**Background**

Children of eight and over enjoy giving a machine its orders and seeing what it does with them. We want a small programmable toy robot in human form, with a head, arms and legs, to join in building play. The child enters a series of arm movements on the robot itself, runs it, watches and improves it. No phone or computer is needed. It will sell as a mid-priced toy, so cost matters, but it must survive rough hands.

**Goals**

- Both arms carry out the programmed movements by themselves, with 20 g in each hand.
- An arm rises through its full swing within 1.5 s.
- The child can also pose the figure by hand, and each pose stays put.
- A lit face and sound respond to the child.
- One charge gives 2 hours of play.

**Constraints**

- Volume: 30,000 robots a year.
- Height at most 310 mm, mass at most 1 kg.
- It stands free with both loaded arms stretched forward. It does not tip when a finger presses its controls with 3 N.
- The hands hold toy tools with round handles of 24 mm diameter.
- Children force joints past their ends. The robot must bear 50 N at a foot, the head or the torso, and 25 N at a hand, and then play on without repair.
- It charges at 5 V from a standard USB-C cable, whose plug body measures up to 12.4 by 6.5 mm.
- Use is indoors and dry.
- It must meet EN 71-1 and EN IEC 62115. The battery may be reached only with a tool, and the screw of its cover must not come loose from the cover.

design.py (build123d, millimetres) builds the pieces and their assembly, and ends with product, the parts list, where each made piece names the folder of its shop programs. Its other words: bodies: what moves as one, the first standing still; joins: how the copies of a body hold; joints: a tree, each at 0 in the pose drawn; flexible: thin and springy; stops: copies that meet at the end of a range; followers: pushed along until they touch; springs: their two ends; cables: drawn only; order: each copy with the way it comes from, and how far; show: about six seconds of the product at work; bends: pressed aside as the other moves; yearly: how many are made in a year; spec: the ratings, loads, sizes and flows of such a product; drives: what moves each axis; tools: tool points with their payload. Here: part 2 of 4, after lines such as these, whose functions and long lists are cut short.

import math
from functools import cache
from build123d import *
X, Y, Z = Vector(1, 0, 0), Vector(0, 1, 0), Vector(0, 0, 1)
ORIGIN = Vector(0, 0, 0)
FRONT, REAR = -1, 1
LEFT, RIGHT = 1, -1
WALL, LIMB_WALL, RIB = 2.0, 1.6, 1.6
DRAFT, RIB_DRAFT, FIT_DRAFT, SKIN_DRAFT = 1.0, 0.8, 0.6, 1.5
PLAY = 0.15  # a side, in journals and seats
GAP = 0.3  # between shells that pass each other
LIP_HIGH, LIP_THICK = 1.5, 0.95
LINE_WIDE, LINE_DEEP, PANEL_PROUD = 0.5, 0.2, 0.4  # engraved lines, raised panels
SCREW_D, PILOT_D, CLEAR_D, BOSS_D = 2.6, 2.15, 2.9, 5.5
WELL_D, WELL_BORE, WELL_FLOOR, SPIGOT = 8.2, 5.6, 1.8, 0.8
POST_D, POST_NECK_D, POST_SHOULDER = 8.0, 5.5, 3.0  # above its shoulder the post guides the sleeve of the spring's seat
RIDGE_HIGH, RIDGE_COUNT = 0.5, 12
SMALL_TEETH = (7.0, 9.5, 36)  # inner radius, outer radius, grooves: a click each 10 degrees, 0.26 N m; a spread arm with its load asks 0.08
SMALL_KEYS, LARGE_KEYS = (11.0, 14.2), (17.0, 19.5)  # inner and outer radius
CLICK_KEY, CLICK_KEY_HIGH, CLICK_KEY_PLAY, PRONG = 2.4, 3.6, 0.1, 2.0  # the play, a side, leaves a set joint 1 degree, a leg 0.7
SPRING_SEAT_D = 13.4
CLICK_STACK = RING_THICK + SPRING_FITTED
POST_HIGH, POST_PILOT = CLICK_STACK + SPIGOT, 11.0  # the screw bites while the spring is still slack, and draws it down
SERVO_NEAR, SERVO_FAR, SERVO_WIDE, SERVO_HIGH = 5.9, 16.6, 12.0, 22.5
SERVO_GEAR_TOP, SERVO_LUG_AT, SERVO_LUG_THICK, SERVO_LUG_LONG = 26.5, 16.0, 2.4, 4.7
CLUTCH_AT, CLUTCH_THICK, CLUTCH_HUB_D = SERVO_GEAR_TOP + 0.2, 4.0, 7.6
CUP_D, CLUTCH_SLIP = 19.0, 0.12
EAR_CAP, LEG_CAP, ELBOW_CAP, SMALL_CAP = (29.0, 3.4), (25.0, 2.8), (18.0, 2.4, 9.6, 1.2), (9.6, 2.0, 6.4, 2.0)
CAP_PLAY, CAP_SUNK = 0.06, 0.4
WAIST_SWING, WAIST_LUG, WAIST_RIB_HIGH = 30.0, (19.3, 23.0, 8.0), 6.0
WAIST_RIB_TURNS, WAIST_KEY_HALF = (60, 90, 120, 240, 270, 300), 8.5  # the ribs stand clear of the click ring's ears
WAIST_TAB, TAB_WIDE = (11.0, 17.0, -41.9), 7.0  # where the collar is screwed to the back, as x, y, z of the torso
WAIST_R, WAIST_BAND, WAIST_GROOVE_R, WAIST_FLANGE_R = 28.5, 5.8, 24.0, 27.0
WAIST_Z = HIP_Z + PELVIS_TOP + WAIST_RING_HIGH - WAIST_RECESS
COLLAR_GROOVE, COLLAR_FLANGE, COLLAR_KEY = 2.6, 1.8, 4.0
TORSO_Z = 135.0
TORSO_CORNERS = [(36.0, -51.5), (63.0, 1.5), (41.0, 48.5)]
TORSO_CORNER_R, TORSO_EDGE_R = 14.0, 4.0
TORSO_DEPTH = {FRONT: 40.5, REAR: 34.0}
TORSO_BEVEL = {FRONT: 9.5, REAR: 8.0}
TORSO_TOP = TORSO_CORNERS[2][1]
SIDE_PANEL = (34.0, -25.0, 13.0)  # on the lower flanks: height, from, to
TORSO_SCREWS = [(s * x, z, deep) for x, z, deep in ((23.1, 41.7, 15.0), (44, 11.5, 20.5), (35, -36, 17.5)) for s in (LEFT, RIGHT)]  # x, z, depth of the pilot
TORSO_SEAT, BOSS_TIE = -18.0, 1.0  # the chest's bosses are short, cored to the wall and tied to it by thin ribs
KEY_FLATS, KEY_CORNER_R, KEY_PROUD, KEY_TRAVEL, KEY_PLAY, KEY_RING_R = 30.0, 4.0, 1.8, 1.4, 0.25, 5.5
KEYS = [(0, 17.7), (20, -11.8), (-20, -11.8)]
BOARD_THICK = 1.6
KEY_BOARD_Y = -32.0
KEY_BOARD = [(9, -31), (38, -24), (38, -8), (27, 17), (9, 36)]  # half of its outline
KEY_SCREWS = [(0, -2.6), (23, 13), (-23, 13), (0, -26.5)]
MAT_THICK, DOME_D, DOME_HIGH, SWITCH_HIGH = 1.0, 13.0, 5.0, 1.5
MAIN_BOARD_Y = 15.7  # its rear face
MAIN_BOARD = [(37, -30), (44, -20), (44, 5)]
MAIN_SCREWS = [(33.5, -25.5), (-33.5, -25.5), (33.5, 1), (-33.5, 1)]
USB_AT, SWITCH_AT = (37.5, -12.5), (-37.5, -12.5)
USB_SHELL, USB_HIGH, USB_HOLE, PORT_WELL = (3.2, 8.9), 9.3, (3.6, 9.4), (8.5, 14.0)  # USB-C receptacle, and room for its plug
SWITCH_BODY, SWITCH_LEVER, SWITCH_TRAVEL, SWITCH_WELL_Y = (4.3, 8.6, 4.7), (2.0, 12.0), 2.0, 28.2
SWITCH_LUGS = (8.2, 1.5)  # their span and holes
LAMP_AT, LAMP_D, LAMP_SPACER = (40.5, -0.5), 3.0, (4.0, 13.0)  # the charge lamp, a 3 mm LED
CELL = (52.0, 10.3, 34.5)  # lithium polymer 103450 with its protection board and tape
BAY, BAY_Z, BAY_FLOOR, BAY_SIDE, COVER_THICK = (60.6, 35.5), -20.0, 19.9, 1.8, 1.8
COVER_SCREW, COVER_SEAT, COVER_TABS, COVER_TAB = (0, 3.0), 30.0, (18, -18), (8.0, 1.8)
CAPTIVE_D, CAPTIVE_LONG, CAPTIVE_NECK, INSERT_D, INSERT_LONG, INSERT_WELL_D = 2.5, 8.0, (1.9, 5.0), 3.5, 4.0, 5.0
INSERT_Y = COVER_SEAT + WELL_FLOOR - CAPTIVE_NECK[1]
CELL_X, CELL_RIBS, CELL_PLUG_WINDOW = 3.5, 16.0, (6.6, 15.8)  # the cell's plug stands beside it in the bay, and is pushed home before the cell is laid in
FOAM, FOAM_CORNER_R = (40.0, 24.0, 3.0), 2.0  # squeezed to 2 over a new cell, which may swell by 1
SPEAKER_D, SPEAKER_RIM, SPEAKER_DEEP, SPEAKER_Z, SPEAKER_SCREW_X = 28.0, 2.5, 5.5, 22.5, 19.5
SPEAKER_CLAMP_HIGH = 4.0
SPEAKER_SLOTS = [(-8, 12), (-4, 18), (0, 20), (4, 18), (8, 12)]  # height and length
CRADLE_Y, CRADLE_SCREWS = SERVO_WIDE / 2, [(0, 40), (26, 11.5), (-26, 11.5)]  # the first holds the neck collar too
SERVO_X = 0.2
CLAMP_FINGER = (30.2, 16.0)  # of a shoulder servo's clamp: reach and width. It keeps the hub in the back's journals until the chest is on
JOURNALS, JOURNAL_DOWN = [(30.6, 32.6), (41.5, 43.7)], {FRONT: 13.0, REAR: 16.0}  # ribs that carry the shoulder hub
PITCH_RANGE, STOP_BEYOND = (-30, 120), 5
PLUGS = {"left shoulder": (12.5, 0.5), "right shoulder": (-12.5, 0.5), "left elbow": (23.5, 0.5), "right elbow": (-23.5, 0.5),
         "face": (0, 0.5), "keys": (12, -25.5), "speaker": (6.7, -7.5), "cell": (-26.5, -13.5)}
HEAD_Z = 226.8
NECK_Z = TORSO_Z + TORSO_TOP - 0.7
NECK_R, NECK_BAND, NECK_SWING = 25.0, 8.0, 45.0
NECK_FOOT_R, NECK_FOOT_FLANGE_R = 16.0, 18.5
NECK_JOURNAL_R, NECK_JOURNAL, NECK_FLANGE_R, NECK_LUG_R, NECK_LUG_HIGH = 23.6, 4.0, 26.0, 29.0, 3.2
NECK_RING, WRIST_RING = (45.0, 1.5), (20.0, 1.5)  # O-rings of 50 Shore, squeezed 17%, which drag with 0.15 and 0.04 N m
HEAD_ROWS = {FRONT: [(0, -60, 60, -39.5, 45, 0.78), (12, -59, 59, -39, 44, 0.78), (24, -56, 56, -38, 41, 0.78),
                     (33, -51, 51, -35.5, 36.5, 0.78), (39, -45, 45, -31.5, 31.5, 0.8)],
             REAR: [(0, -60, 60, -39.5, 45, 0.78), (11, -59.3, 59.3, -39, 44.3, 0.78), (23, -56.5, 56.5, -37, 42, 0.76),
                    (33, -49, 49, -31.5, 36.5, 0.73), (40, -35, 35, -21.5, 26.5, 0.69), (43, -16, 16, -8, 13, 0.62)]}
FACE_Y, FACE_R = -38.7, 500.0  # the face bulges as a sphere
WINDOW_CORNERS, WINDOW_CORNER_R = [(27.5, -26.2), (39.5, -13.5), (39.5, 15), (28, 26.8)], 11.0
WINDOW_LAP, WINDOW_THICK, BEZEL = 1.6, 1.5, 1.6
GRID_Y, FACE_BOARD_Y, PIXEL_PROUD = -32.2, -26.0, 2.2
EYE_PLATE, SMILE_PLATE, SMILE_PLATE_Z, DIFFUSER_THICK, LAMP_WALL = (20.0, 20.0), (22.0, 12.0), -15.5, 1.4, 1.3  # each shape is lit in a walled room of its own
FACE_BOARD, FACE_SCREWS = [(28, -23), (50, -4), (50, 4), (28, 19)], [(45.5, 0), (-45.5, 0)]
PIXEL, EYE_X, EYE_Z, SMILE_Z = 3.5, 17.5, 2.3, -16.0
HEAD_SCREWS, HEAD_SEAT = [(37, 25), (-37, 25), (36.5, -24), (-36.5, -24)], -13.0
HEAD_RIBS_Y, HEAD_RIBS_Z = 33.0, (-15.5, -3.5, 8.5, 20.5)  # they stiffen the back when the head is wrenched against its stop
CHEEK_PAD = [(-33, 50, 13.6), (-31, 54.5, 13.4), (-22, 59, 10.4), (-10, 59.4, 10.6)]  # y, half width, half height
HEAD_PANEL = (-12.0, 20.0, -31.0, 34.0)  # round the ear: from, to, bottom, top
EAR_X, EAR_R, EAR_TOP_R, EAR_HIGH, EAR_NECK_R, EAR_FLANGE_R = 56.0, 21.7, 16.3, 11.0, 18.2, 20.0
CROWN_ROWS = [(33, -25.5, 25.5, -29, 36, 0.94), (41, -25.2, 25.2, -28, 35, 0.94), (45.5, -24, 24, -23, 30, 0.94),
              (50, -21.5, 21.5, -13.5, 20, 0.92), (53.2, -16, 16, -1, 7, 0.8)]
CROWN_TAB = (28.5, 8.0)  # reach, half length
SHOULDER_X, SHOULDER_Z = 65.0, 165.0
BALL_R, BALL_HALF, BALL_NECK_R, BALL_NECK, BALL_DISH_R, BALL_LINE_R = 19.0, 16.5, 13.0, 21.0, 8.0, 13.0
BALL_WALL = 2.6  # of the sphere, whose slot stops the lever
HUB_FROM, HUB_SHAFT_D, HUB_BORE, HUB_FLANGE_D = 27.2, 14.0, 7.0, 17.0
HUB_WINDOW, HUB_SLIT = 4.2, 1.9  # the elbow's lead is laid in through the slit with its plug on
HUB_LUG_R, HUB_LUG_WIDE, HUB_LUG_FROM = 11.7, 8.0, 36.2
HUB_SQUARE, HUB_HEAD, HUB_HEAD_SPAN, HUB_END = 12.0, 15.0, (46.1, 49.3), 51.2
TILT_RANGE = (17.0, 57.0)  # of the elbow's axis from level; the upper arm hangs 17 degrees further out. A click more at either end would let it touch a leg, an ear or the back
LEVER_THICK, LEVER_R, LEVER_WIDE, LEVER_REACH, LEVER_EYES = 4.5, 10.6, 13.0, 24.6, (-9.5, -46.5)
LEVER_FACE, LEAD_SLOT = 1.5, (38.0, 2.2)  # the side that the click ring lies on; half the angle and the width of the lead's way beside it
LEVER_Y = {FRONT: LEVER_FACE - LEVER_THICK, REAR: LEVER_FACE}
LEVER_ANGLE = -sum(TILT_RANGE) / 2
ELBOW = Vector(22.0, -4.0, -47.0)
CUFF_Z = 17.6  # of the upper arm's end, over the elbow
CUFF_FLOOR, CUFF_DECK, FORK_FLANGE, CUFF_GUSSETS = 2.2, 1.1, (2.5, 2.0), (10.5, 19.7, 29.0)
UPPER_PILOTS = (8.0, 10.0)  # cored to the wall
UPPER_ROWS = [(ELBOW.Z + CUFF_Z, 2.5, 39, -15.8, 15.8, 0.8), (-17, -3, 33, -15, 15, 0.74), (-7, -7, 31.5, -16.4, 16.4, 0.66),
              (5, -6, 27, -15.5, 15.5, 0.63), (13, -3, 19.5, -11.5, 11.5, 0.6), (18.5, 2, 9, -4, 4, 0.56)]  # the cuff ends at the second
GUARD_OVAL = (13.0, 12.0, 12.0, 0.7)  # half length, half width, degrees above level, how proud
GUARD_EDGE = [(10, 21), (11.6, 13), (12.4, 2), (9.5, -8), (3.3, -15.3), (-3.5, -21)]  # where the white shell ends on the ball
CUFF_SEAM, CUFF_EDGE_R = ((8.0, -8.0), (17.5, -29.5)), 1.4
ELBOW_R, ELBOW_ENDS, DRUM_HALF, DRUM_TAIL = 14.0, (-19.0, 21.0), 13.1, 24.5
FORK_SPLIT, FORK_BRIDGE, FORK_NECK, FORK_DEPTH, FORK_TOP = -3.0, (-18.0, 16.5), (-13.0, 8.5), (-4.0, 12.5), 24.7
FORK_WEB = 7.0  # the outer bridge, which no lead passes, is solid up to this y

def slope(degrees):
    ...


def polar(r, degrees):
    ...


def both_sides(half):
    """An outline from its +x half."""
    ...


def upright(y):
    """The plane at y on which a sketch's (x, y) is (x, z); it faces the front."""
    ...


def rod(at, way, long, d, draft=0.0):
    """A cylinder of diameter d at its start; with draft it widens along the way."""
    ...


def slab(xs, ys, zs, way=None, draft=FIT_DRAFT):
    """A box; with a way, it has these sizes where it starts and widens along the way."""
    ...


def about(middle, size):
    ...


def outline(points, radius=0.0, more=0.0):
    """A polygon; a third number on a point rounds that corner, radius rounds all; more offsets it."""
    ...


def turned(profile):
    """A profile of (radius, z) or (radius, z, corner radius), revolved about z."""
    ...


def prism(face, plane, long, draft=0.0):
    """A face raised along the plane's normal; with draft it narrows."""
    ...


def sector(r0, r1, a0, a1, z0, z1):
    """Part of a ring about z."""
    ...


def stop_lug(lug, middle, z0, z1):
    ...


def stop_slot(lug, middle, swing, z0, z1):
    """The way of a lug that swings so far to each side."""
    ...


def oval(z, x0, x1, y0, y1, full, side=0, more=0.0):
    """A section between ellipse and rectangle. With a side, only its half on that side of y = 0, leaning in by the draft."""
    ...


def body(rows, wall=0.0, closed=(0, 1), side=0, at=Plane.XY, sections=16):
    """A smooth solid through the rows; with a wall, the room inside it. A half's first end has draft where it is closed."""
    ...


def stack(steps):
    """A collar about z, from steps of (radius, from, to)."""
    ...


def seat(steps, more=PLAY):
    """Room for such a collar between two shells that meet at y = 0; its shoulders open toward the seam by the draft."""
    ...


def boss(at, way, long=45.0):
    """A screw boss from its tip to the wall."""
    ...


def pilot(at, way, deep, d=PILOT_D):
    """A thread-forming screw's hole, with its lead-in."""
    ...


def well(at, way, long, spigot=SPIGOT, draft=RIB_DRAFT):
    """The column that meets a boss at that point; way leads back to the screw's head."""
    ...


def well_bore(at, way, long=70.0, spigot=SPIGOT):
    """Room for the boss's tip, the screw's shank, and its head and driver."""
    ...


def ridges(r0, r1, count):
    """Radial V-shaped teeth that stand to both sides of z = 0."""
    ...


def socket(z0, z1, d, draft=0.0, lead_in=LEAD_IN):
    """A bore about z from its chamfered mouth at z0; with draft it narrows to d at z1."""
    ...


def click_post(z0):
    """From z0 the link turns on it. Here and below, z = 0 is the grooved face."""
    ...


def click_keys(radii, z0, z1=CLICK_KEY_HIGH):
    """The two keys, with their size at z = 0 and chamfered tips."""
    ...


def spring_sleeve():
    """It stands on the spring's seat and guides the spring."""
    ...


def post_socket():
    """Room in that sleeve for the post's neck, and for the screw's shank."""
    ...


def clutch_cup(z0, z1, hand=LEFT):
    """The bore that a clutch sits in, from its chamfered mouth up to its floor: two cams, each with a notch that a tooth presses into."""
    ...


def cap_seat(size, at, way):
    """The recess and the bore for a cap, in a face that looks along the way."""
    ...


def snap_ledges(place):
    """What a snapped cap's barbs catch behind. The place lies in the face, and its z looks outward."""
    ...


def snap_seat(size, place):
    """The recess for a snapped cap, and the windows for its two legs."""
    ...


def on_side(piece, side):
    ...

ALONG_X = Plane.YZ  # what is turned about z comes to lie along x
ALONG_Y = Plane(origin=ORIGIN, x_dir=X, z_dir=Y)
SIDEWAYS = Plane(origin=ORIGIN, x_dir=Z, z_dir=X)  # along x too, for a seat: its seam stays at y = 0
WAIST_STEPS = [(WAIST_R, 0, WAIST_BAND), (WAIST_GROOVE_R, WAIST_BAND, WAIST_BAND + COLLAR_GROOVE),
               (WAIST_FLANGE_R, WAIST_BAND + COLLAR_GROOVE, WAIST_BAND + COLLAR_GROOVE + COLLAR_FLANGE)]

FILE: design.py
def collar_key(steps, more=0.0):
    """The two ribs in a collar's groove that keep it from turning between the shells."""
    rear = slab(about(0, COLLAR_KEY + more), (0, min(steps[0][0], steps[2][0]) - 0.5 + more), steps[1][1:], -Y)
    return rear + rear.mirror(Plane.XZ)


def screw_tab(long):
    """A forked tab for a screw along y. It stands along z on a root so far below the screw, and its rear face bears at the origin."""
    tab = slab(about(0, TAB_WIDE), (-WALL, -0.05), (-long, BOSS_D / 2), -Z)
    return tab - rod(Y, -Y, 2 * WALL, CLEAR_D) - slab(about(0, CLEAR_D), (-2 * WALL, 1), (0, BOSS_D))


def make_waist_collar():
    with BuildPart() as part:
        add([rod(Z * WAIST_BAND, -Z, WAIST_BAND, 2 * WAIST_R, -DRAFT), stack(WAIST_STEPS[1:]), collar_key(WAIST_STEPS)])
        add(rod(Z * WALL, Z, 20, 2 * (WAIST_GROOVE_R - WALL), DRAFT), mode=Mode.SUBTRACT)
        add(turned([(WAIST_GROOVE_R - 0.1, 0), (WAIST_R - 1.8, 0), (WAIST_R - 1.9, WAIST_BAND - WALL), (WAIST_GROOVE_R, WAIST_BAND - WALL)]), mode=Mode.SUBTRACT)
        add(socket(0, WALL, POST_D + 2 * PLAY), mode=Mode.SUBTRACT)
        add([stop_slot((*SMALL_KEYS, WAIST_KEY_HALF), turn, WAIST_SWING, 0, WALL) for turn in (0, 180)], mode=Mode.SUBTRACT)
        add([Pos(0, 0, WALL) * groove for groove in ridges(*SMALL_TEETH)], mode=Mode.SUBTRACT)
        add(stop_lug(WAIST_LUG, 90, -WALL, 0))
        rib = slab((SMALL_TEETH[1] + 1, WAIST_GROOVE_R - 1), about(0, RIB), (WALL - 0.5, WALL + WAIST_RIB_HIGH), -Z)
        add([Rot(0, 0, turn) * rib for turn in WAIST_RIB_TURNS])
        x, y, z = WAIST_TAB
        add(Pos(x, y, z + TORSO_Z - WAIST_Z) * screw_tab(z + TORSO_Z - WAIST_Z - WALL / 2))
    return part.part


# ======== Torso

def hexagon(more=0.0):
    return outline(both_sides(TORSO_CORNERS), TORSO_CORNER_R, more)


def half_plane(side):
    """The seam of a front or rear shell; it faces that way, and a sketch's y on it is z."""
    return Plane(origin=ORIGIN, x_dir=X * -side, z_dir=Y * side)


def torso_body(side, wall):
    with BuildPart() as part:
        add(prism(hexagon(-wall), half_plane(side), TORSO_DEPTH[side] - wall, SKIN_DRAFT))
        chamfer(part.faces().sort_by(Axis.Y)[-(side == REAR)].edges(), TORSO_BEVEL[side] - 0.6 * wall)
        across = [e for e in part.edges() if abs(e.center().Y) > 10 and e.bounding_box().size.Y < 0.01]
        fillet(across, TORSO_EDGE_R - wall)
    return part.solid()


def key_outline(more=0.0):
    return outline([polar(KEY_FLATS / math.sqrt(3), turn) for turn in range(0, 360, 60)], KEY_CORNER_R, more)


NECK_FLANGE_Z = NECK_BAND + NECK_JOURNAL
NECK_STEPS = [(NECK_FOOT_FLANGE_R, -COLLAR_GROOVE - COLLAR_FLANGE, -COLLAR_GROOVE), (NECK_FOOT_R, -COLLAR_GROOVE, 0), (NECK_R, 0, NECK_BAND),
              (NECK_JOURNAL_R, NECK_BAND, NECK_FLANGE_Z), (NECK_FLANGE_R, NECK_FLANGE_Z, NECK_FLANGE_Z + COLLAR_FLANGE)]
SHOULDER_UP = SHOULDER_Z - TORSO_Z
HUB_FLANGE = (JOURNALS[1][0] - 2.1, JOURNALS[1][0] - 0.2)


def shoulder_seat(side):
    """Room for the hub and the ball in the torso's flank."""
    (_, inner), (outer, end) = JOURNALS
    steps = [(CUP_D / 2, HUB_FROM, inner + 1), (HUB_FLANGE_D / 2 + PLAY, inner + 1, outer - 0.15), (HUB_SHAFT_D / 2, outer - 0.15, end),
             (BALL_NECK_R + PLAY, end, SHOULDER_X)]
    return on_side(SIDEWAYS.shift_origin((0, 0, SHOULDER_UP)) * (seat(steps) + Pos(0, 0, SHOULDER_X) * Solid.make_sphere(BALL_R + GAP)), side)


@cache
def torso_seats():
    collars = [Pos(0, 0, z - TORSO_Z) * (seat(steps) + collar_key(steps, PLAY)) for z, steps in ((NECK_Z, NECK_STEPS[:3]), (WAIST_Z, WAIST_STEPS))]
    return [*collars, shoulder_seat(LEFT), shoulder_seat(RIGHT)]


def flank_panel(side):
    """The outline of the panel on a lower flank, as a prism through the wall."""
    (x0, z0), (x1, z1), _ = TORSO_CORNERS
    high, y0, y1 = SIDE_PANEL
    flank = Plane(origin=((x0 + x1) / 2, 0, (z0 + z1) / 2 - 1), x_dir=Y, z_dir=(z1 - z0, 0, x0 - x1))
    panel = outline([(y0, 0.5 - high / 2, 5), (0, -high / 2), (y1, 0.3 - high / 2, 5), (y1, high / 2 - 0.3, 5), (0, high / 2), (y0, high / 2 - 0.5, 5)])
    return on_side(prism(panel, flank.offset(-1.5), 3), side)


def torso_shell(side, ribs):
    """A half of the torso, with what stands in its room, its lip or rebate, and the seats of neck, waist and shoulders."""
    back, deep = Y * side, side * TORSO_DEPTH[side]
    neck_low, waist_high = NECK_Z - TORSO_Z - COLLAR_GROOVE - 0.1, WAIST_Z - TORSO_Z + WAIST_BAND + COLLAR_GROOVE + 0.1
    with BuildPart() as room:
        add(torso_body(side, WALL))
        add([slab((s * a, s * b), (0, deep), (SHOULDER_UP - JOURNAL_DOWN[side], TORSO_TOP), back) for s in (LEFT, RIGHT) for a, b in JOURNALS], mode=Mode.SUBTRACT)
        add(slab(about(0, 2 * NECK_FOOT_FLANGE_R + 2), (0, deep), (neck_low, TORSO_TOP), back), mode=Mode.SUBTRACT)
        add(slab(about(0, 2 * WAIST_FLANGE_R + 2), (0, deep), (-TORSO_Z, waist_high), back), mode=Mode.SUBTRACT)
        for rib in ribs:
            add(rib, mode=Mode.SUBTRACT)
    with BuildPart() as part:
        add(torso_body(side, 0))
        add([flank_panel(s) & torso_body(side, -PANEL_PROUD) for s in (LEFT, RIGHT)])
        add(room.part, mode=Mode.SUBTRACT)
        if side == FRONT:
            add(prism(hexagon(LIP_THICK - WALL) - hexagon(-WALL), upright(LIP_HIGH), LIP_HIGH))
        else:
            add(prism(hexagon(LIP_THICK - WALL + 0.1) - hexagon(-WALL - 0.1), upright(LIP_HIGH + 0.2), LIP_HIGH + 0.2), mode=Mode.SUBTRACT)
        add(torso_seats(), mode=Mode.SUBTRACT)
    return part.part


def make_torso_front():
    face = -TORSO_DEPTH[FRONT]
    ribs = [boss((x, TORSO_SEAT, z), -Y) for x, z, _ in TORSO_SCREWS]
    ribs += [slab(about(x, BOSS_TIE), (TORSO_SEAT - 2, face), (z, TORSO_TOP), -Y) for x, z, _ in TORSO_SCREWS[:2]]
    ribs += [boss((x, KEY_BOARD_Y, z), -Y) for x, z in KEY_SCREWS]
    with BuildPart() as part:
        add(torso_shell(FRONT, ribs))
        add([Pos(x, 0, z) * prism(key_outline(KEY_PLAY), upright(face + WALL), WALL) for x, z in KEYS], mode=Mode.SUBTRACT)
        add([pilot((x, TORSO_SEAT, z), -Y, deep) for x, z, deep in TORSO_SCREWS], mode=Mode.SUBTRACT)
        add([pilot((x, KEY_BOARD_Y, z), -Y, KEY_BOARD_Y - face - 1.3) for x, z in KEY_SCREWS], mode=Mode.SUBTRACT)
    return part.part


BACK = TORSO_DEPTH[REAR]
SPEAKER_Y = BACK - WALL - 1
PORTS = [(USB_AT, MAIN_BOARD_Y + USB_HIGH), (SWITCH_AT, SWITCH_WELL_Y)]


def port_well(at, floor, wall):
    return slab(about(at[0], PORT_WELL[0] + 2 * wall), (floor - wall, BACK + 1), about(at[1], PORT_WELL[1] + 2 * wall), Y, DRAFT)


def bay(wall=0.0, side_wall=0.0):
    return slab(about(0, BAY[0] + 2 * side_wall), (BAY_FLOOR - wall, BACK + 1), about(BAY_Z, BAY[1] + 2 * wall), Y)


def pitch_stop(side, up):
    """The rib that the hub's lug meets, a little beyond the servo's range."""
    end = (PITCH_RANGE[1] - PITCH_RANGE[0]) / 2 + STOP_BEYOND
    rib = slab((side * HUB_LUG_FROM, side * JOURNALS[1][1]), (0, BACK), (up * (HUB_FLANGE_D / 2 + 0.5), up * HUB_LUG_R), Y)
    lug = Rot(-up * end, 0, 0) * slab(about(0, 2 * SHOULDER_X), (-2 * HUB_LUG_R, 0), about(0, HUB_LUG_WIDE + 0.1))
    return Pos(0, 0, SHOULDER_UP) * (rib - lug)


def cover_slots():
    """Windows in the bay's lower wall, for the cover's tabs."""
    low = BAY_Z - BAY[1] / 2
    return [slab(about(x, COVER_TAB[0] + 0.6), (BAY_FLOOR - 3, BACK - COVER_THICK + 0.1), (low - 2.2, low + 0.3), -Y) for x in COVER_TABS]


def make_torso_rear():
    ribs = [slab(about(x, WELL_D - 1), (0, BACK), (z + 2, TORSO_TOP), Y) for x, z, _ in TORSO_SCREWS[:2]]
    ribs += [pitch_stop(s, up) for s in (LEFT, RIGHT) for up in (1, -1)]
    ribs += [rod((x + math.copysign(2.5, x), 2, z - 1.2), Y, BACK, WELL_D - 1, SKIN_DRAFT) for x, z, _ in TORSO_SCREWS[4:]]
    ribs += [bay(RIB + 0.2, BAY_SIDE), rod((COVER_SCREW[0], COVER_SEAT - RIB, COVER_SCREW[1]), Y, 6, WELL_D + 2 * RIB, DRAFT)]
    ribs += [rod((COVER_SCREW[0], BAY_FLOOR, COVER_SCREW[1]), Y, BACK, WELL_D, RIB_DRAFT), boss(WAIST_TAB, Y), *(port_well(at, floor, RIB) for at, floor in PORTS)]
    ribs += [boss((x, MAIN_BOARD_Y, z), Y) for x, z in MAIN_SCREWS] + [boss((x, CRADLE_Y + WALL, z), Y) for x, z in CRADLE_SCREWS]
    ribs += [boss((s * SPEAKER_SCREW_X, SPEAKER_Y - SPEAKER_RIM - SPEAKER_CLAMP_HIGH, SPEAKER_Z), Y) for s in (LEFT, RIGHT)]
    ribs += [rod((0, SPEAKER_Y - SPEAKER_RIM + 0.5, SPEAKER_Z), Y, 6, SPEAKER_D + 3, DRAFT)]
    with BuildPart() as part:
        add(torso_shell(REAR, ribs))
        inside = torso_body(REAR, WALL / 2) + slab((-60, 60), (TORSO_SEAT - 2, 0), (-60, 60))
        add([well((x, TORSO_SEAT, z), Y, BACK - TORSO_SEAT, draft=RIB_DRAFT if z > SHOULDER_UP else SKIN_DRAFT) & inside for x, z, _ in TORSO_SCREWS])
        add([well_bore((x, TORSO_SEAT, z), Y) for x, z, _ in TORSO_SCREWS], mode=Mode.SUBTRACT)
        add([bay(), *(port_well(at, floor, 0) for at, floor in PORTS)], mode=Mode.SUBTRACT)
        add([slab((CELL_X + s * (CELL[0] / 2 + GAP), s * (BAY[0] / 2 + 0.5)), (BAY_FLOOR - 0.5, BACK - COVER_THICK),
                  (BAY_Z + up * CELL_RIBS, BAY_Z + up * (BAY[1] / 2 + 0.5)), -Y) for s in (LEFT, RIGHT) for up in (1, -1)])
        add(cover_slots(), mode=Mode.SUBTRACT)
        add(rod((COVER_SCREW[0], COVER_SEAT, COVER_SCREW[1]), Y, 6, WELL_D + 2 * PLAY, DRAFT), mode=Mode.SUBTRACT)
        add(slab(about(0, WELL_D + 2 * PLAY), (BACK - COVER_THICK, BACK), (BAY_Z, COVER_SCREW[1])), mode=Mode.SUBTRACT)
        insert = (COVER_SCREW[0], INSERT_Y, COVER_SCREW[1])
        add([rod(insert, Y, COVER_SEAT - INSERT_Y, INSERT_WELL_D, DRAFT), rod(insert, -Y, INSERT_LONG + 1.4, INSERT_D, -FIT_DRAFT)], mode=Mode.SUBTRACT)
        xs, zs = map(about, PLUGS["cell"], CELL_PLUG_WINDOW)
        add(slab(xs, (BAY_FLOOR - 3, BAY_FLOOR), zs), mode=Mode.SUBTRACT)
        with BuildSketch(upright(BACK)):
            with Locations(USB_AT):
                RectangleRounded(*USB_HOLE, 1.5)
            with Locations(SWITCH_AT):
                Rectangle(SWITCH_LEVER[0] + 1, SWITCH_LEVER[0] + SWITCH_TRAVEL + 1)
            with Locations(LAMP_AT):
                Circle(LAMP_D / 2 + GAP)
            for up, long in SPEAKER_SLOTS:
                with Locations((0, SPEAKER_Z + up)):
                    SlotOverall(long, 1.8)
        extrude(amount=BACK - MAIN_BOARD_Y, mode=Mode.SUBTRACT)
        add(ALONG_Y.shift_origin((0, 0, SPEAKER_Z)) * turned([(0, 20), (SPEAKER_D / 2 + PLAY, 20), (SPEAKER_D / 2 + PLAY, SPEAKER_Y), (SPEAKER_D / 2 - 1.5, SPEAKER_Y),
                                                              (SPEAKER_D / 2 - 1.5, BACK - WALL), (0, BACK - WALL)]), mode=Mode.SUBTRACT)
        add([pilot((x, MAIN_BOARD_Y, z), Y, 16) for x, z in MAIN_SCREWS] + [pilot((x, CRADLE_Y + WALL, z), Y, 22.5) for x, z in CRADLE_SCREWS], mode=Mode.SUBTRACT)
        add(pilot(WAIST_TAB, Y, 13.5), mode=Mode.SUBTRACT)
        add([pilot((s * SPEAKER_SCREW_X, SPEAKER_Y - SPEAKER_RIM - SPEAKER_CLAMP_HIGH, SPEAKER_Z), Y, 7.5) for s in (LEFT, RIGHT)], mode=Mode.SUBTRACT)
    return part.part


KEY_DEEP = KEY_BOARD_Y + TORSO_DEPTH[FRONT]


def make_key():
    """Origin in the chest's face, z outward."""
    with BuildPart() as part:
        add(prism(key_outline(), Plane.XY.offset(-WALL - 1.2), WALL + 1.2 + KEY_PROUD, DRAFT))
        fillet(part.faces().sort_by(Axis.Z)[-1].edges(), 1.1)
        add(prism(key_outline(-LIMB_WALL), Plane.XY.offset(-WALL - 1.2), WALL + 1.2, DRAFT), mode=Mode.SUBTRACT)
        tab = slab(about(0, 7), (KEY_FLATS / 2 - 1.3, KEY_FLATS / 2 + 1.4), (KEY_TRAVEL - KEY_DEEP, -WALL), Z)
        add([Rot(0, 0, turn) * tab for turn in (0, 120, 240)])
        add(rod(Z * (DOME_HIGH - KEY_DEEP - 0.3), Z, 4, 6, DRAFT) - rod(Z * -KEY_DEEP, Z, KEY_DEEP, 2))
        add(Pos(0, 0, KEY_PROUD) * Solid.make_torus(KEY_RING_R, LINE_WIDE / 2), mode=Mode.SUBTRACT)
        add([Pos(0, 0, KEY_PROUD + RIDGE_HIGH - LINE_DEEP) * line for line in ridges(KEY_RING_R + 1, KEY_FLATS / 2, 6)], mode=Mode.SUBTRACT)
    return part.part


def make_key_mat():
    """Three domes that lift the keys and press the switches. Origin on the key board, z toward the keys."""
    r, middle = DOME_D / 2, KEY_SCREWS[0]
    dome = [(0, SWITCH_HIGH + 0.7), (1.5, SWITCH_HIGH + 0.7), (1.7, 3.4), (2.6, 3.4), (r - 1.1, MAT_THICK + 0.7), (r - 1.1, 0), (r + 1.5, 0),
            (r + 1.5, MAT_THICK), (r, MAT_THICK), (r - 0.2, MAT_THICK + 1), (3.2, 4), (3.2, DOME_HIGH), (0, DOME_HIGH)]
    with BuildPart() as part:
        with BuildSketch():
            for key in KEYS:
                SlotCenterPoint(center=((key[0] + middle[0]) / 2, (key[1] + middle[1]) / 2), point=key, height=5)
            with Locations(middle):
                Circle(BOSS_D / 2 + 2)
                Circle(BOSS_D / 2 + 0.05, mode=Mode.SUBTRACT)
            with Locations(*KEYS):
                Circle(r, mode=Mode.SUBTRACT)
        extrude(amount=MAT_THICK)
        add([Pos(*key) * turned(dome) for key in KEYS])
    return part.part


def board(half, holes, lugs=()):
    with BuildPart() as part:
        with BuildSketch():
            Polygon(*both_sides(half), align=None)
            with Locations(*holes):
                Circle(CLEAR_D / 2, mode=Mode.SUBTRACT)
            for lug in lugs:
                with Locations(lug):
                    Circle(SWITCH_LUGS[1] / 2, mode=Mode.SUBTRACT)
        extrude(amount=BOARD_THICK)
    return part.part


def make_main_board():
    x, z = SWITCH_AT
    return board(MAIN_BOARD, MAIN_SCREWS, [(x, z + s * SWITCH_LUGS[0] / 2) for s in (1, -1)])


def make_key_board():
    return board(KEY_BOARD, KEY_SCREWS)


def make_face_board():
    return board(FACE_BOARD, FACE_SCREWS)


CLAMP_X, CLAMP_Z = SERVO_X + SERVO_LUG_AT - BOSS_D / 2 - 0.25, SHOULDER_UP - (SERVO_FAR - SERVO_NEAR) / 2
CLAMP_HALF, CLAMP_SEAT, CLAMP_Y = (SERVO_NEAR + SERVO_FAR + BOSS_D) / 2 + 0.25, -CRADLE_Y - SPIGOT, -CUP_D / 2 - PLAY


def make_cradle():
    """The two shoulder servos lie on it back to back, each between two bosses and with its lugs against them."""
    edge, top, bottom = CLAMP_X + 4, CLAMP_Z + CLAMP_HALF + 3.3, CLAMP_Z - CLAMP_HALF - 3.3
    plate = [(edge, bottom), (29.5, 7.8), (29.5, 15.2), (edge, 20), (edge, top), (4, top), (3, 43.2)]
    bosses = [(s * CLAMP_X, CLAMP_SEAT, CLAMP_Z + up * CLAMP_HALF) for s in (LEFT, RIGHT) for up in (1, -1)]
    with BuildPart() as part:
        add(prism(outline(both_sides(plate)), upright(CRADLE_Y + WALL), WALL))
        add([boss(at, Y, CRADLE_Y - CLAMP_SEAT) for at in bosses])
        add([pilot(at, Y, CRADLE_Y - CLAMP_SEAT) for at in bosses], mode=Mode.SUBTRACT)
        add([rod((x, CRADLE_Y, z), Y, WALL, CLEAR_D) for x, z in CRADLE_SCREWS], mode=Mode.SUBTRACT)
    return part.part


def make_servo_clamp():
    """It presses a shoulder servo onto the cradle, and serves on either side. Origin on the middle line of the servos' bodies, between its screws."""
    reach, wide = CLAMP_FINGER
    seats = [(0, CLAMP_SEAT, up * CLAMP_HALF) for up in (1, -1)]
    with BuildPart() as part:
        with BuildSketch(upright(CLAMP_Y)):
            SlotCenterToCenter(2 * CLAMP_HALF, WELL_D + 0.2, rotation=90)
            Rectangle(reach - CLAMP_X, wide, align=(Align.MIN, Align.CENTER))
        extrude(amount=WALL)
        add([well(at, -Y, CLAMP_SEAT - CLAMP_Y) for at in seats])
        add(slab(about(0, RIB), (-CRADLE_Y, CLAMP_Y), about(0, 2 * CLAMP_HALF), -Y))
        add([well_bore(at, -Y) for at in seats], mode=Mode.SUBTRACT)
    return part.part


def make_speaker_clamp():
    """Origin on the speaker's rim, z toward the chest."""
    high = SPEAKER_CLAMP_HIGH
    with BuildPart() as part:
        add(turned([(SPEAKER_D / 2 - 1.9, 0), (SPEAKER_D / 2 - 0.3, 0), (SPEAKER_D / 2 - 0.2, high), (SPEAKER_D / 2 - 2, high)]))
        with BuildSketch(Plane.XY.offset(high)):
            Circle(SPEAKER_D / 2)
            SlotCenterToCenter(2 * SPEAKER_SCREW_X, 7)
            Circle(SPEAKER_D / 2 - 2, mode=Mode.SUBTRACT)
            with GridLocations(2 * SPEAKER_SCREW_X, 0, 2, 1):
                Circle(CLEAR_D / 2, mode=Mode.SUBTRACT)
        extrude(amount=RIB)
    return part.part


def make_cell_cover():
    x, z = COVER_SCREW
    low = BAY_Z - BAY[1] / 2
    with BuildPart() as part:
        with BuildSketch(upright(BACK)):
            with Locations((0, BAY_Z)):
                RectangleRounded(BAY[0] - 0.1, BAY[1] - 0.1, 0.6)
            with Locations((x, z - 3)):
                SlotCenterToCenter(6, WELL_D, rotation=90)
        extrude(amount=COVER_THICK)
        add(rod((x, COVER_SEAT, z), Y, BACK - COVER_THICK - COVER_SEAT, WELL_D))
        add(rod((x, COVER_SEAT + WELL_FLOOR, z), Y, BACK - COVER_SEAT, WELL_BORE, DRAFT), mode=Mode.SUBTRACT)
        add(rod((x, COVER_SEAT, z), Y, WELL_FLOOR, CAPTIVE_D), mode=Mode.SUBTRACT)
        add([slab(about(at, COVER_TAB[0]), (BACK - COVER_THICK - 1, BACK - COVER_THICK), (low - COVER_TAB[1], low + 3)) for at in COVER_TABS])
    return part.part


def make_cell_foam():
    with BuildPart() as part:
        with BuildSketch():
            RectangleRounded(*FOAM[:2], FOAM_CORNER_R)
        extrude(amount=FOAM[2])
    return part.part


# ======== Neck and head

def ring_groove(ring, z):
    """For an O-ring (bore, cord) whose middle is at z."""
    bore, cord = ring
    return turned([(bore / 2, z - 0.65 * cord), (bore / 2 + cord, z - 0.65 * cord), (bore / 2 + cord, z + 0.65 * cord), (bore / 2, z + 0.65 * cord)])


def make_neck_collar():
    bore, top = NECK_RING[0] / 2 - LIMB_WALL, NECK_STEPS[-1][2]
    with BuildPart() as part:
        add([stack(NECK_STEPS), collar_key(NECK_STEPS)])
        add(sector(NECK_JOURNAL_R, NECK_LUG_R, -180 + NECK_SWING, -NECK_SWING, NECK_FLANGE_Z, NECK_FLANGE_Z + NECK_LUG_HIGH))
        add(ring_groove(NECK_RING, NECK_BAND + NECK_JOURNAL / 2), mode=Mode.SUBTRACT)
        add(turned([(0, -6), (NECK_FOOT_R - WALL + 0.15, -6), (NECK_FOOT_R - WALL, WALL), (bore - 0.1, WALL), (bore + 0.1, top), (0, top)]), mode=Mode.SUBTRACT)
        x, z = CRADLE_SCREWS[0]
        chord = slab(about(0, 2 * NECK_FOOT_R), (CRADLE_Y - WALL, CRADLE_Y - 0.05), (NECK_STEPS[0][1], WALL), Z)
        add(chord & rod(Z * -6, Z, 12, 2 * NECK_FOOT_R - WALL))
        add(Pos(x, CRADLE_Y, z + TORSO_Z - NECK_Z) * Rot(0, 180, 0) * screw_tab(NECK_Z - TORSO_Z - z + NECK_STEPS[0][1]))
    return part.part


def face_sphere(behind):
    """All that lies more than so far behind the face."""
    r, reach = FACE_R - behind, 80
    with BuildPart() as part:
        with BuildSketch(Plane.XY):
            with BuildLine():
                rim = FACE_Y + FACE_R - math.sqrt(r * r - reach * reach)
                RadiusArc((0, FACE_Y + behind), (reach, rim), -r)
                Polyline((reach, rim), (reach, 10), (0, 10), (0, FACE_Y + behind))
            make_face()
        revolve(axis=Axis.Y)
    return part.solid()


def window_outline(more=0.0):
    return outline(both_sides(WINDOW_CORNERS), WINDOW_CORNER_R, more)


def head_body(side, wall):
    if side == REAR:
        return body(HEAD_ROWS[side], wall, at=half_plane(side))
    return body(HEAD_ROWS[side], wall, closed=(0, 0), at=half_plane(side)) & face_sphere(wall)


EAR_STEPS = [(EAR_FLANGE_R, -WALL - COLLAR_FLANGE, -WALL), (EAR_NECK_R, -WALL, 0), (EAR_R, 0, 5)]  # by which the head holds an ear ring
EARS = [Plane(origin=X * s * EAR_X, x_dir=Z, z_dir=X * s) for s in (LEFT, RIGHT)]


def crown_opening():
    z, *plan = CROWN_ROWS[0]
    return Solid.extrude(Face(oval(z - 1, *plan, more=PLAY)), Z * 14)


@cache
def head_seats():
    return [Pos(0, 0, NECK_Z - HEAD_Z) * seat(NECK_STEPS[2:]), *(ear * (seat(EAR_STEPS) + collar_key(EAR_STEPS, PLAY)) for ear in EARS), crown_opening()]


def ear_panel(side):
    """The outline of the panel round an ear, as a prism through the wall."""
    y0, y1, z0, z1 = HEAD_PANEL
    panel = outline([(y0, z0 + 0.5, 4), (0, z0), (y1, z0 + 0.8, 4), (y1, z1 - 0.8, 4), (0, z1), (y0, z1 - 0.5, 4)])
    return on_side(prism(panel, ALONG_X.offset(35), 30), side)

def head_shell(side, ribs, pads=()):
    back, deep = Y * side, side * 45
    floor = NECK_Z - HEAD_Z + NECK_FLANGE_Z
    crown, plan = CROWN_ROWS[0], HEAD_ROWS[side][0]
    rim = lambda outer, inner: Face(oval(*plan, more=outer)) - Face(oval(*plan, more=inner))
    with BuildPart() as room:
        add(head_body(side, WALL))
        add(slab(about(0, 2 * NECK_FLANGE_R + 3), (0, deep), (floor - 9, floor - 0.6), back), mode=Mode.SUBTRACT)
        for s in (LEFT, RIGHT):
            add(slab((s * (EAR_X - WALL), s * 70), (0, deep), about(0, 2 * EAR_R + 3), back), mode=Mode.SUBTRACT)
            add(slab((s * (crown[2] + 0.6), s * (crown[2] + 0.6 + RIB)), (0, deep), (crown[0] - 2.5, 50), back), mode=Mode.SUBTRACT)
        for rib in ribs:
            add(rib, mode=Mode.SUBTRACT)
    with BuildPart() as part:
        add(head_body(side, 0))
        add([ear_panel(s) & body(HEAD_ROWS[side], -PANEL_PROUD, closed=(0, 0), at=half_plane(side)) for s in (LEFT, RIGHT)])
        for pad in pads:
            add(pad)
        add(room.part, mode=Mode.SUBTRACT)
        if side == FRONT:
            add(prism(rim(-1.05, -WALL - 0.1), upright(LIP_HIGH), LIP_HIGH + 0.3))
        else:
            add(prism(rim(-0.95, -WALL - 0.25), upright(LIP_HIGH + 0.2), LIP_HIGH + 0.2), mode=Mode.SUBTRACT)
        add(head_seats(), mode=Mode.SUBTRACT)
        add(slab(about(0, 2 * CROWN_TAB[0] + 0.4), (0, side * (CROWN_TAB[1] + PLAY)), (crown[0] - 0.05, crown[0] + RIB + 0.05), -back), mode=Mode.SUBTRACT)
    return part.part


def cheek_pad(s):
    sections = [upright(y) * outline([(45, -h - 1), (x, -h, 1.5), (x, h, 1.5), (45, h + 1)]).outer_wire() for y, x, h in CHEEK_PAD]
    return on_side(Solid.make_loft(sections, ruled=True), s)


def cheek_hollow(s):
    """It cores the pad out to the wall; its mouth lies behind the ear ring."""
    _, (y1, x1, _), (y2, x2, half), _ = CHEEK_PAD
    plan = outline([(x1 - 5, y1 + 1.1), (x1 - 1.7, y1 + 1.1), (x2 - WALL, y2 + 0.4), (x2 - WALL + 0.3, 0), (x1 - 5, 0)])
    return on_side(prism(plan, Plane.XY.offset(-half), 2 * half) & slab((40, 70), (y1, 0), about(0, 2 * (half - WALL)), Y), s)


def make_head_front():
    ribs = [boss((x, HEAD_SEAT, z), -Y) for x, z in HEAD_SCREWS] + [boss((x, FACE_BOARD_Y, z), -Y) for x, z in FACE_SCREWS]
    edge = WINDOW_CORNERS[-1][1] + WINDOW_LAP + 0.2
    ribs += [slab(about(x, RIB), (GRID_Y + 1, -45), (s * edge, s * 45), -Y) for x in (-16, 16) for s in (1, -1)]
    with BuildPart() as part:
        add(head_shell(FRONT, ribs, [cheek_pad(LEFT), cheek_pad(RIGHT)]))
        add([cheek_hollow(LEFT), cheek_hollow(RIGHT)], mode=Mode.SUBTRACT)
        add(prism(window_outline(), upright(GRID_Y), 10), mode=Mode.SUBTRACT)
        add(Solid.make_loft([upright(y) * window_outline(more).outer_wire() for y, more in ((FACE_Y + 2.3, -0.2), (FACE_Y - 0.5, BEZEL + 0.8))], ruled=True), mode=Mode.SUBTRACT)
        add(prism(window_outline(WINDOW_LAP + PLAY), upright(FACE_BOARD_Y + 1), 15, FIT_DRAFT / 2) & face_sphere(WALL + 0.02), mode=Mode.SUBTRACT)
        add([pilot((x, HEAD_SEAT, z), -Y, 21) for x, z in HEAD_SCREWS] + [pilot((x, FACE_BOARD_Y, z), -Y, 7.2) for x, z in FACE_SCREWS], mode=Mode.SUBTRACT)
    return part.part


def make_head_rear():
    flange = NECK_Z - HEAD_Z + NECK_FLANGE_Z
    stops = [slab((s * (NECK_FLANGE_R + 0.5), s * NECK_LUG_R), (0, 45), (flange - 9, flange + NECK_LUG_HIGH), Y) for s in (LEFT, RIGHT)]
    ribs = [slab(about(0, 2 * EAR_X), (HEAD_RIBS_Y, 50), about(z, RIB), Y) for z in HEAD_RIBS_Z]
    with BuildPart() as part:
        add(head_shell(REAR, stops + ribs + [well((x, HEAD_SEAT, z), Y, 60) for x, z in HEAD_SCREWS]))
        add([well((x, HEAD_SEAT, z), Y, -HEAD_SEAT) for x, z in HEAD_SCREWS])
        add([well_bore((x, HEAD_SEAT, z), Y) for x, z in HEAD_SCREWS], mode=Mode.SUBTRACT)
    return part.part


def make_window():
    with BuildPart() as part:
        add(prism(window_outline(WINDOW_LAP), upright(GRID_Y), 10) & face_sphere(WALL + 0.02))
        add(face_sphere(WALL + WINDOW_THICK), mode=Mode.SUBTRACT)
    return part.part


def eye_pixels(more):
    """Four pixels by five, without the corners."""
    with BuildSketch() as sketch:
        Rectangle(4 * PIXEL + 2 * more, 3 * PIXEL + 2 * more)
        Rectangle(2 * PIXEL + 2 * more, 5 * PIXEL + 2 * more)
    return sketch.sketch


def smile_pixels(more):
    with BuildSketch() as sketch:
        with Locations((0, SMILE_Z - SMILE_PLATE_Z)):
            Rectangle(3 * PIXEL + 2 * more, PIXEL + 2 * more)
        with GridLocations(4 * PIXEL - 1, 0, 2, 1):
            with Locations((0, SMILE_Z - SMILE_PLATE_Z + PIXEL - 0.4)):
                Rectangle(PIXEL + 2 * more, PIXEL + 2 * more)
    return sketch.sketch


EYES = [Pos(s * EYE_X, 0, EYE_Z) for s in (LEFT, RIGHT)]
SMILE = Pos(0, 0, SMILE_PLATE_Z)


def make_light_grid():
    rooms = [*((eye, EYE_PLATE, eye_pixels) for eye in EYES), (SMILE, SMILE_PLATE, smile_pixels)]
    box = lambda size, more, way: slab(about(0, size[0] + 2 * more), (GRID_Y, FACE_BOARD_Y), about(0, size[1] + 2 * more), way, DRAFT)
    with BuildPart() as part:
        add(prism(window_outline(WINDOW_LAP), upright(GRID_Y), 10) & face_sphere(WALL + WINDOW_THICK))
        add([at * box(size, LAMP_WALL + 0.1, -Y) for at, size, _ in rooms])
        for at, size, pixels in rooms:
            add(at * box(size, 0.1, Y), mode=Mode.SUBTRACT)
            extrude(at * (upright(GRID_Y) * pixels(0.05)), 5, dir=-Y, mode=Mode.SUBTRACT)
    return part.part


def diffuser(size, pixels):
    """A plate on four legs, with the pixels that stand in the grid."""
    wide, high = size
    with BuildPart() as part:
        add(slab(about(0, wide), (GRID_Y, GRID_Y + DIFFUSER_THICK), about(0, high)))
        extrude(upright(GRID_Y) * pixels(-0.05), PIXEL_PROUD, dir=-Y)
        add([rod((a * (wide / 2 - 1.5), FACE_BOARD_Y, b * (high / 2 - 1.5)), -Y, FACE_BOARD_Y - GRID_Y - DIFFUSER_THICK, 2, DRAFT) for a in (1, -1) for b in (1, -1)])
    return part.part


def make_diffuser():
    """An eye's, cored out behind its pixels."""
    with BuildPart() as part:
        add(diffuser(EYE_PLATE, eye_pixels))
        extrude(upright(GRID_Y + DIFFUSER_THICK) * eye_pixels(-DIFFUSER_THICK), PIXEL_PROUD, dir=-Y, mode=Mode.SUBTRACT)
    return part.part


def make_smile_diffuser():
    return diffuser(SMILE_PLATE, smile_pixels)


def make_crown():
    z, _, side = CROWN_ROWS[0][:3]
    reach, half = CROWN_TAB
    with BuildPart() as part:
        add(body(CROWN_ROWS, sections=32))
        add([slab((s * (side - 1), s * reach), (-half, half), (z, z + RIB)) for s in (LEFT, RIGHT)])
        add(body(CROWN_ROWS, LIMB_WALL, sections=32), mode=Mode.SUBTRACT)
    return part.part


def make_ear_ring():
    bore, roof = EAR_NECK_R - LIMB_WALL, EAR_HIGH - WALL - CAP_SUNK
    with BuildPart() as part:
        add([stack(EAR_STEPS[:2]), collar_key(EAR_STEPS)])
        add(turned([(0, 0), (EAR_R, 0), (EAR_R - 0.1, 4.5, 6), (EAR_TOP_R, EAR_HIGH, 1.5), (0, EAR_HIGH)]))
        add(turned([(0, -5), (bore + 0.1, -5), (bore - 0.1, 5.2, 2), (EAR_TOP_R - 1.3, roof), (0, roof)]), mode=Mode.SUBTRACT)
        add(snap_ledges(Plane.XY.offset(EAR_HIGH)))
        add(snap_seat(EAR_CAP, Plane.XY.offset(EAR_HIGH)), mode=Mode.SUBTRACT)
    return part.part


# ======== Arms

def hub_bore(z0, z1):
    return rod(Z * z0, Z, z1 - z0, HUB_BORE, FIT_DRAFT)


HUB_CUP_FLOOR = SERVO_X + CLUTCH_AT + CLUTCH_THICK + 0.2


def make_shoulder_hub():
    """z is the distance from the robot's middle. The lug, and the lead's window and slit, lie on a diagonal of the square."""
    cup_end, neck = JOURNALS[0][1] + 0.4, SHOULDER_X - BALL_NECK
    square = lambda size, z0, z1: Rot(0, 0, 45) * slab(about(0, size), about(0, size), (z0, z1))
    with BuildPart() as part:
        add(turned([(0, HUB_FROM), (CUP_D / 2, HUB_FROM), (CUP_D / 2, cup_end), (HUB_SHAFT_D / 2, cup_end + 0.2), (HUB_SHAFT_D / 2, HUB_FLANGE[0] - 0.2),
                    (HUB_FLANGE_D / 2, HUB_FLANGE[0]), (HUB_FLANGE_D / 2, HUB_FLANGE[1]), (HUB_SHAFT_D / 2, HUB_FLANGE[1]), (HUB_SHAFT_D / 2, neck), (0, neck)]))
        add([square(HUB_SQUARE, neck, HUB_END), square(HUB_HEAD, *HUB_HEAD_SPAN)])
        lug = slab((0, HUB_LUG_R), about(0, HUB_LUG_WIDE - 0.1), (HUB_LUG_FROM, HUB_FLANGE[1] - 0.15), -X)
        add(lug & rod(ORIGIN, Z, HUB_END, 2 * HUB_LUG_R))
        add(clutch_cup(HUB_FROM, HUB_CUP_FLOOR), mode=Mode.SUBTRACT)
        add(hub_bore(HUB_CUP_FLOOR, HUB_END), mode=Mode.SUBTRACT)
        add(slab((0, -CUP_D), about(0, HUB_WINDOW), (cup_end + 1, HUB_FLANGE[0] - 0.6), -X), mode=Mode.SUBTRACT)
        add(slab((0, -CUP_D), about(0, HUB_SLIT), (cup_end + 2, HUB_END + 1), -X), mode=Mode.SUBTRACT)
    return part.part


def lever_slot():
    """The lever's way through the ball; its ends are the stops. Behind it lies a narrower one, for the lead."""
    swing, r, (half, wide) = (TILT_RANGE[1] - TILT_RANGE[0]) / 2, 2 * BALL_R, LEAD_SLOT
    a, b = Vector(*polar(LEVER_WIDE / 2 + 0.05, swing + 90)), Vector(*polar(1, swing))
    near, far = a + b * 12, a + b * r
    slot = prism(outline([(near.X, -near.Y), (far.X, -far.Y), (far.X, far.Y), (near.X, near.Y)]), upright(LEVER_FACE + 0.2), LEVER_THICK + 0.4)
    return slot + prism(outline([polar(12, -half), polar(r, -half), polar(r, half), polar(12, half)]), upright(LEVER_FACE + wide), wide)


def hub_socket():
    return slab((-BALL_NECK - 1, HUB_END - SHOULDER_X + 0.5), about(0, HUB_SQUARE + 0.15), about(0, HUB_SQUARE + 0.15))


def ball(side):
    def solid(wall, sphere_wall):
        with BuildPart() as part:
            add(ALONG_Y * Solid.make_sphere(BALL_R - sphere_wall))
            add(rod(ORIGIN, -X, BALL_NECK + 1, 2 * (BALL_NECK_R - wall)))
            add(slab((wall - BALL_NECK + 0.15, 30), (0, side * (BALL_HALF - 1.5 * wall)), (-30, 30), Y * -side), mode=Mode.INTERSECT)
        return part.part

    with BuildPart() as room:
        add(solid(LIMB_WALL, BALL_WALL))
        for xs in ((-BALL_NECK, HUB_HEAD_SPAN[0] - SHOULDER_X - 0.1), (HUB_HEAD_SPAN[1] - SHOULDER_X + 0.1, HUB_END - SHOULDER_X)):
            add(slab(xs, (0, side * BALL_R), (-BALL_R, BALL_R), Y * side), mode=Mode.SUBTRACT)
    with BuildPart() as part:
        add(solid(0, 0))
        add(room.part, mode=Mode.SUBTRACT)
        add([lever_slot(), hub_socket()], mode=Mode.SUBTRACT)
        face = Plane(origin=Y * side * BALL_HALF, z_dir=Y * side)
        add(face * Solid.make_torus(BALL_DISH_R, 0.7), mode=Mode.SUBTRACT)
        add(face * sector(BALL_LINE_R, BALL_LINE_R + LINE_WIDE, 0, 360, -5, 0) - ALONG_Y * Solid.make_sphere(BALL_R - LINE_DEEP), mode=Mode.SUBTRACT)
    return part.part


BALL_POST_TIP, BALL_CLICK = LEVER_FACE + POST_HIGH, ALONG_Y.offset(LEVER_FACE)


def make_ball_front():
    """The lever turns on its post and lies on the boss and the rim round it."""
    back = LEVER_Y[FRONT]
    with BuildPart() as part:
        add(ball(FRONT))
        add(rod(Y * back, -Y, BALL_HALF + back - 1.5, POST_D + 2.6, RIB_DRAFT))
        rim = rod(Y * back, -Y, BALL_HALF, 2 * (LEVER_R - 0.4), RIB_DRAFT) - rod(Y * back, -Y, BALL_HALF, 2 * (LEVER_R - 1.8), -RIB_DRAFT)
        add(rim & Solid.make_sphere(BALL_R - 0.9) & slab(about(0, 2 * BALL_R), (1.5 - BALL_HALF, 0), about(0, 2 * BALL_R)))
        add(BALL_CLICK * click_post(-LEVER_THICK))
        keys = [BALL_CLICK * key for key in click_keys(SMALL_KEYS, -BALL_R)]
        webs = [slab(about(0, 1.3), (-BALL_R, -0.1), (s * (SMALL_KEYS[0] + 1), s * BALL_R), -Y) for s in (1, -1)]
        webs += [slab(about(0, CLICK_KEY), (back - 0.2, -BALL_R), (s * (LEVER_R - 1), s * (SMALL_KEYS[0] + 1)), -Y) for s in (1, -1)]
        add([solid & Solid.make_sphere(BALL_R - 0.9) for solid in keys + webs])
        add(rod(Y * (back - WALL), -Y, BALL_HALF, SMALL_CAP[2] - 0.5, DRAFT), mode=Mode.SUBTRACT)
        add(cap_seat(SMALL_CAP, Y * -BALL_HALF, -Y), mode=Mode.SUBTRACT)
        add(pilot(Y * BALL_POST_TIP, -Y, 12), mode=Mode.SUBTRACT)
    return part.part


def make_ball_rear():
    floor = LEVER_FACE + CLICK_STACK
    with BuildPart() as part:
        add(ball(REAR))
        add(rod(Y * floor, Y, BALL_HALF - floor - 1.5, SPRING_SEAT_D, RIB_DRAFT))
        add(BALL_CLICK * spring_sleeve())
        add(BALL_CLICK * post_socket(), mode=Mode.SUBTRACT)
        add(rod(Y * (BALL_POST_TIP + WELL_FLOOR), Y, BALL_HALF, WELL_BORE, DRAFT), mode=Mode.SUBTRACT)
    return part.part


def make_spread_lever():
    """x points along the lever. Both faces are grooved, so that it serves the right arm turned over."""
    eyes = [Vector(*polar(LEVER_REACH, LEVER_ANGLE - a)) for a in LEVER_EYES]
    middle = (eyes[0] + eyes[1]) / 2
    with BuildSketch() as disc:
        Circle(LEVER_R)
    with BuildSketch() as arm:
        Rectangle(middle.X, LEVER_WIDE, align=(Align.MIN, Align.CENTER))
    with BuildSketch() as yoke:
        SlotCenterPoint(middle, eyes[0], 6.6)
    with BuildPart() as part:
        add([prism(sketch.face(), Plane.XY, LEVER_THICK, FIT_DRAFT).mirror(Plane.XY) for sketch in (disc, arm, yoke)])
        add([socket(-LEVER_THICK, 0, POST_D + 2 * PLAY - 0.1, FIT_DRAFT), socket(0, -1, POST_D + 2 * PLAY - 0.1)], mode=Mode.SUBTRACT)
        add([rod(eye, -Z, LEVER_THICK, CLEAR_D, FIT_DRAFT) for eye in eyes], mode=Mode.SUBTRACT)
        add([Pos(0, 0, z) * groove for z in (0, -LEVER_THICK) for groove in ridges(*SMALL_TEETH)], mode=Mode.SUBTRACT)
    return part.part


def fork_neck(more):
    """The fork's neck where it passes into the upper arm."""
    return slab((FORK_NECK[0] - more, FORK_NECK[1] + more), (FORK_DEPTH[0] + 1.2 - more, FORK_DEPTH[1] - 1.2 + more), (CUFF_Z - 2, FORK_TOP))


UPPER_SCREWS = [polar(LEVER_REACH, a) for a in LEVER_EYES]
FLANGE_SPAN = (CUFF_Z + CUFF_FLOOR + 0.25, CUFF_Z + CUFF_FLOOR + 0.25 + FORK_FLANGE[1])


def upper_arm_seats():
    """The opening toward the torso, and room for the ball and for the fork's neck."""
    with BuildPart() as opening:
        with BuildSketch(upright(0)):
            with BuildLine():
                edge = Spline(*GUARD_EDGE)
                Polyline(edge @ 0, (-BALL_R - 2, edge.start_point().Y), (-BALL_R - 2, edge.end_point().Y), edge @ 1)
            make_face()
        extrude(amount=BALL_R + 2, both=True)
    return [opening.solid(), ALONG_Y * Solid.make_sphere(BALL_R + GAP), Pos(ELBOW) * fork_neck(0.1)]


@cache
def upper_arm(side):
    long, wide, angle, proud = GUARD_OVAL
    (x0, z0), (x1, z1) = CUFF_SEAM
    hollow = body(UPPER_ROWS, LIMB_WALL + 0.1, closed=(1, 1), side=side)
    with BuildSketch() as guard:
        Ellipse(wide, long)
    with BuildPart() as room:
        add(hollow)
        for x, z in UPPER_SCREWS:
            at = (x, LEVER_Y[side], z)
            add(boss(at, -Y) if side == FRONT else well(at, Y, 20, 0), mode=Mode.SUBTRACT)
        x, z = UPPER_SCREWS[0]
        add(slab((x, x + 10), (LEVER_Y[side] + side * 1.5, side * 20), about(z, BOSS_TIE if side == FRONT else WELL_D - 0.6), Y * side), mode=Mode.SUBTRACT)
        floor, deck = ELBOW.Z + CUFF_Z + CUFF_FLOOR, ELBOW.Z + FLANGE_SPAN[1] + 0.25
        tip = ELBOW.Y + FORK_DEPTH[side == REAR] + side * (FORK_FLANGE[0] - 1.35 + GAP)
        for zs in ((floor - 4, floor), (deck, deck + CUFF_DECK)):
            add(slab((-10, 45), (0, side * 20), zs, Y * side), mode=Mode.SUBTRACT)
        add([slab(about(x, CUFF_DECK), (tip, side * 20), (floor - 0.5, deck + 0.5), Y * side) for x in CUFF_GUSSETS], mode=Mode.SUBTRACT)
    with BuildPart() as part:
        add(body(UPPER_ROWS[:2], closed=(1, 0), side=side))
        fillet(part.faces().sort_by(Axis.Z)[0].edges().filter_by(lambda e: abs(e.center().Y) > 1), CUFF_EDGE_R)
        add(body(UPPER_ROWS[1:], side=side))
        add(body(UPPER_ROWS[1:], -proud, side=side) & prism(guard.face(), Plane(origin=Z * -4, x_dir=Y, z_dir=(1, 0, slope(angle))).offset(14), 25))
        if side == FRONT:
            seam = prism(outline([(x0, z0), (x1, z1), (x1 + LINE_WIDE, z1), (x0 + LINE_WIDE, z0)]), upright(-10), 10)
            for rows in (UPPER_ROWS[:2], UPPER_ROWS[1:]):
                band = slab((0, 45), (-25, 0), (rows[0][0], rows[-1][0]))
                add((seam & band) - Pos(0, LINE_DEEP, 0) * body(rows, closed=(0, 0), side=side), mode=Mode.SUBTRACT)
        add(room.part, mode=Mode.SUBTRACT)
        for opening in upper_arm_seats():
            add(opening, mode=Mode.SUBTRACT)
        for (x, z), deep in zip(UPPER_SCREWS, UPPER_PILOTS):
            at = (x, LEVER_Y[side], z)
            add(pilot(at, -Y, deep) if side == FRONT else well_bore(at, Y, spigot=0), mode=Mode.SUBTRACT)
    return part.part


def make_left_upper_arm_front():
    return upper_arm(FRONT)


def make_left_upper_arm_rear():
    return upper_arm(REAR)


def make_right_upper_arm_front():
    return mirror(upper_arm(FRONT), Plane.YZ)


def make_right_upper_arm_rear():
    return mirror(upper_arm(REAR), Plane.YZ)


def fork_arm(side, x, ys, zs):
    return slab((x, FORK_SPLIT), ys, zs, X * -side)


def fork_rooms(side):
    """Room for the drum, and the lead's way through bridge and neck."""
    k, ys, start = side > 0, (FORK_DEPTH[0] + 3, FORK_DEPTH[1] - 3), DRUM_HALF + GAP
    return [rod(X * side * start, X * -side, 2 * start, 2 * (ELBOW_R + GAP), RIB_DRAFT),
            fork_arm(side, FORK_BRIDGE[k] - side * 2.2, (FORK_WEB if k else ys[0], ys[1]), (7.5, CUFF_Z - 1.9)),
            fork_arm(side, FORK_NECK[k] - side * LIMB_WALL, ys, (7.5, FORK_TOP + 1))]
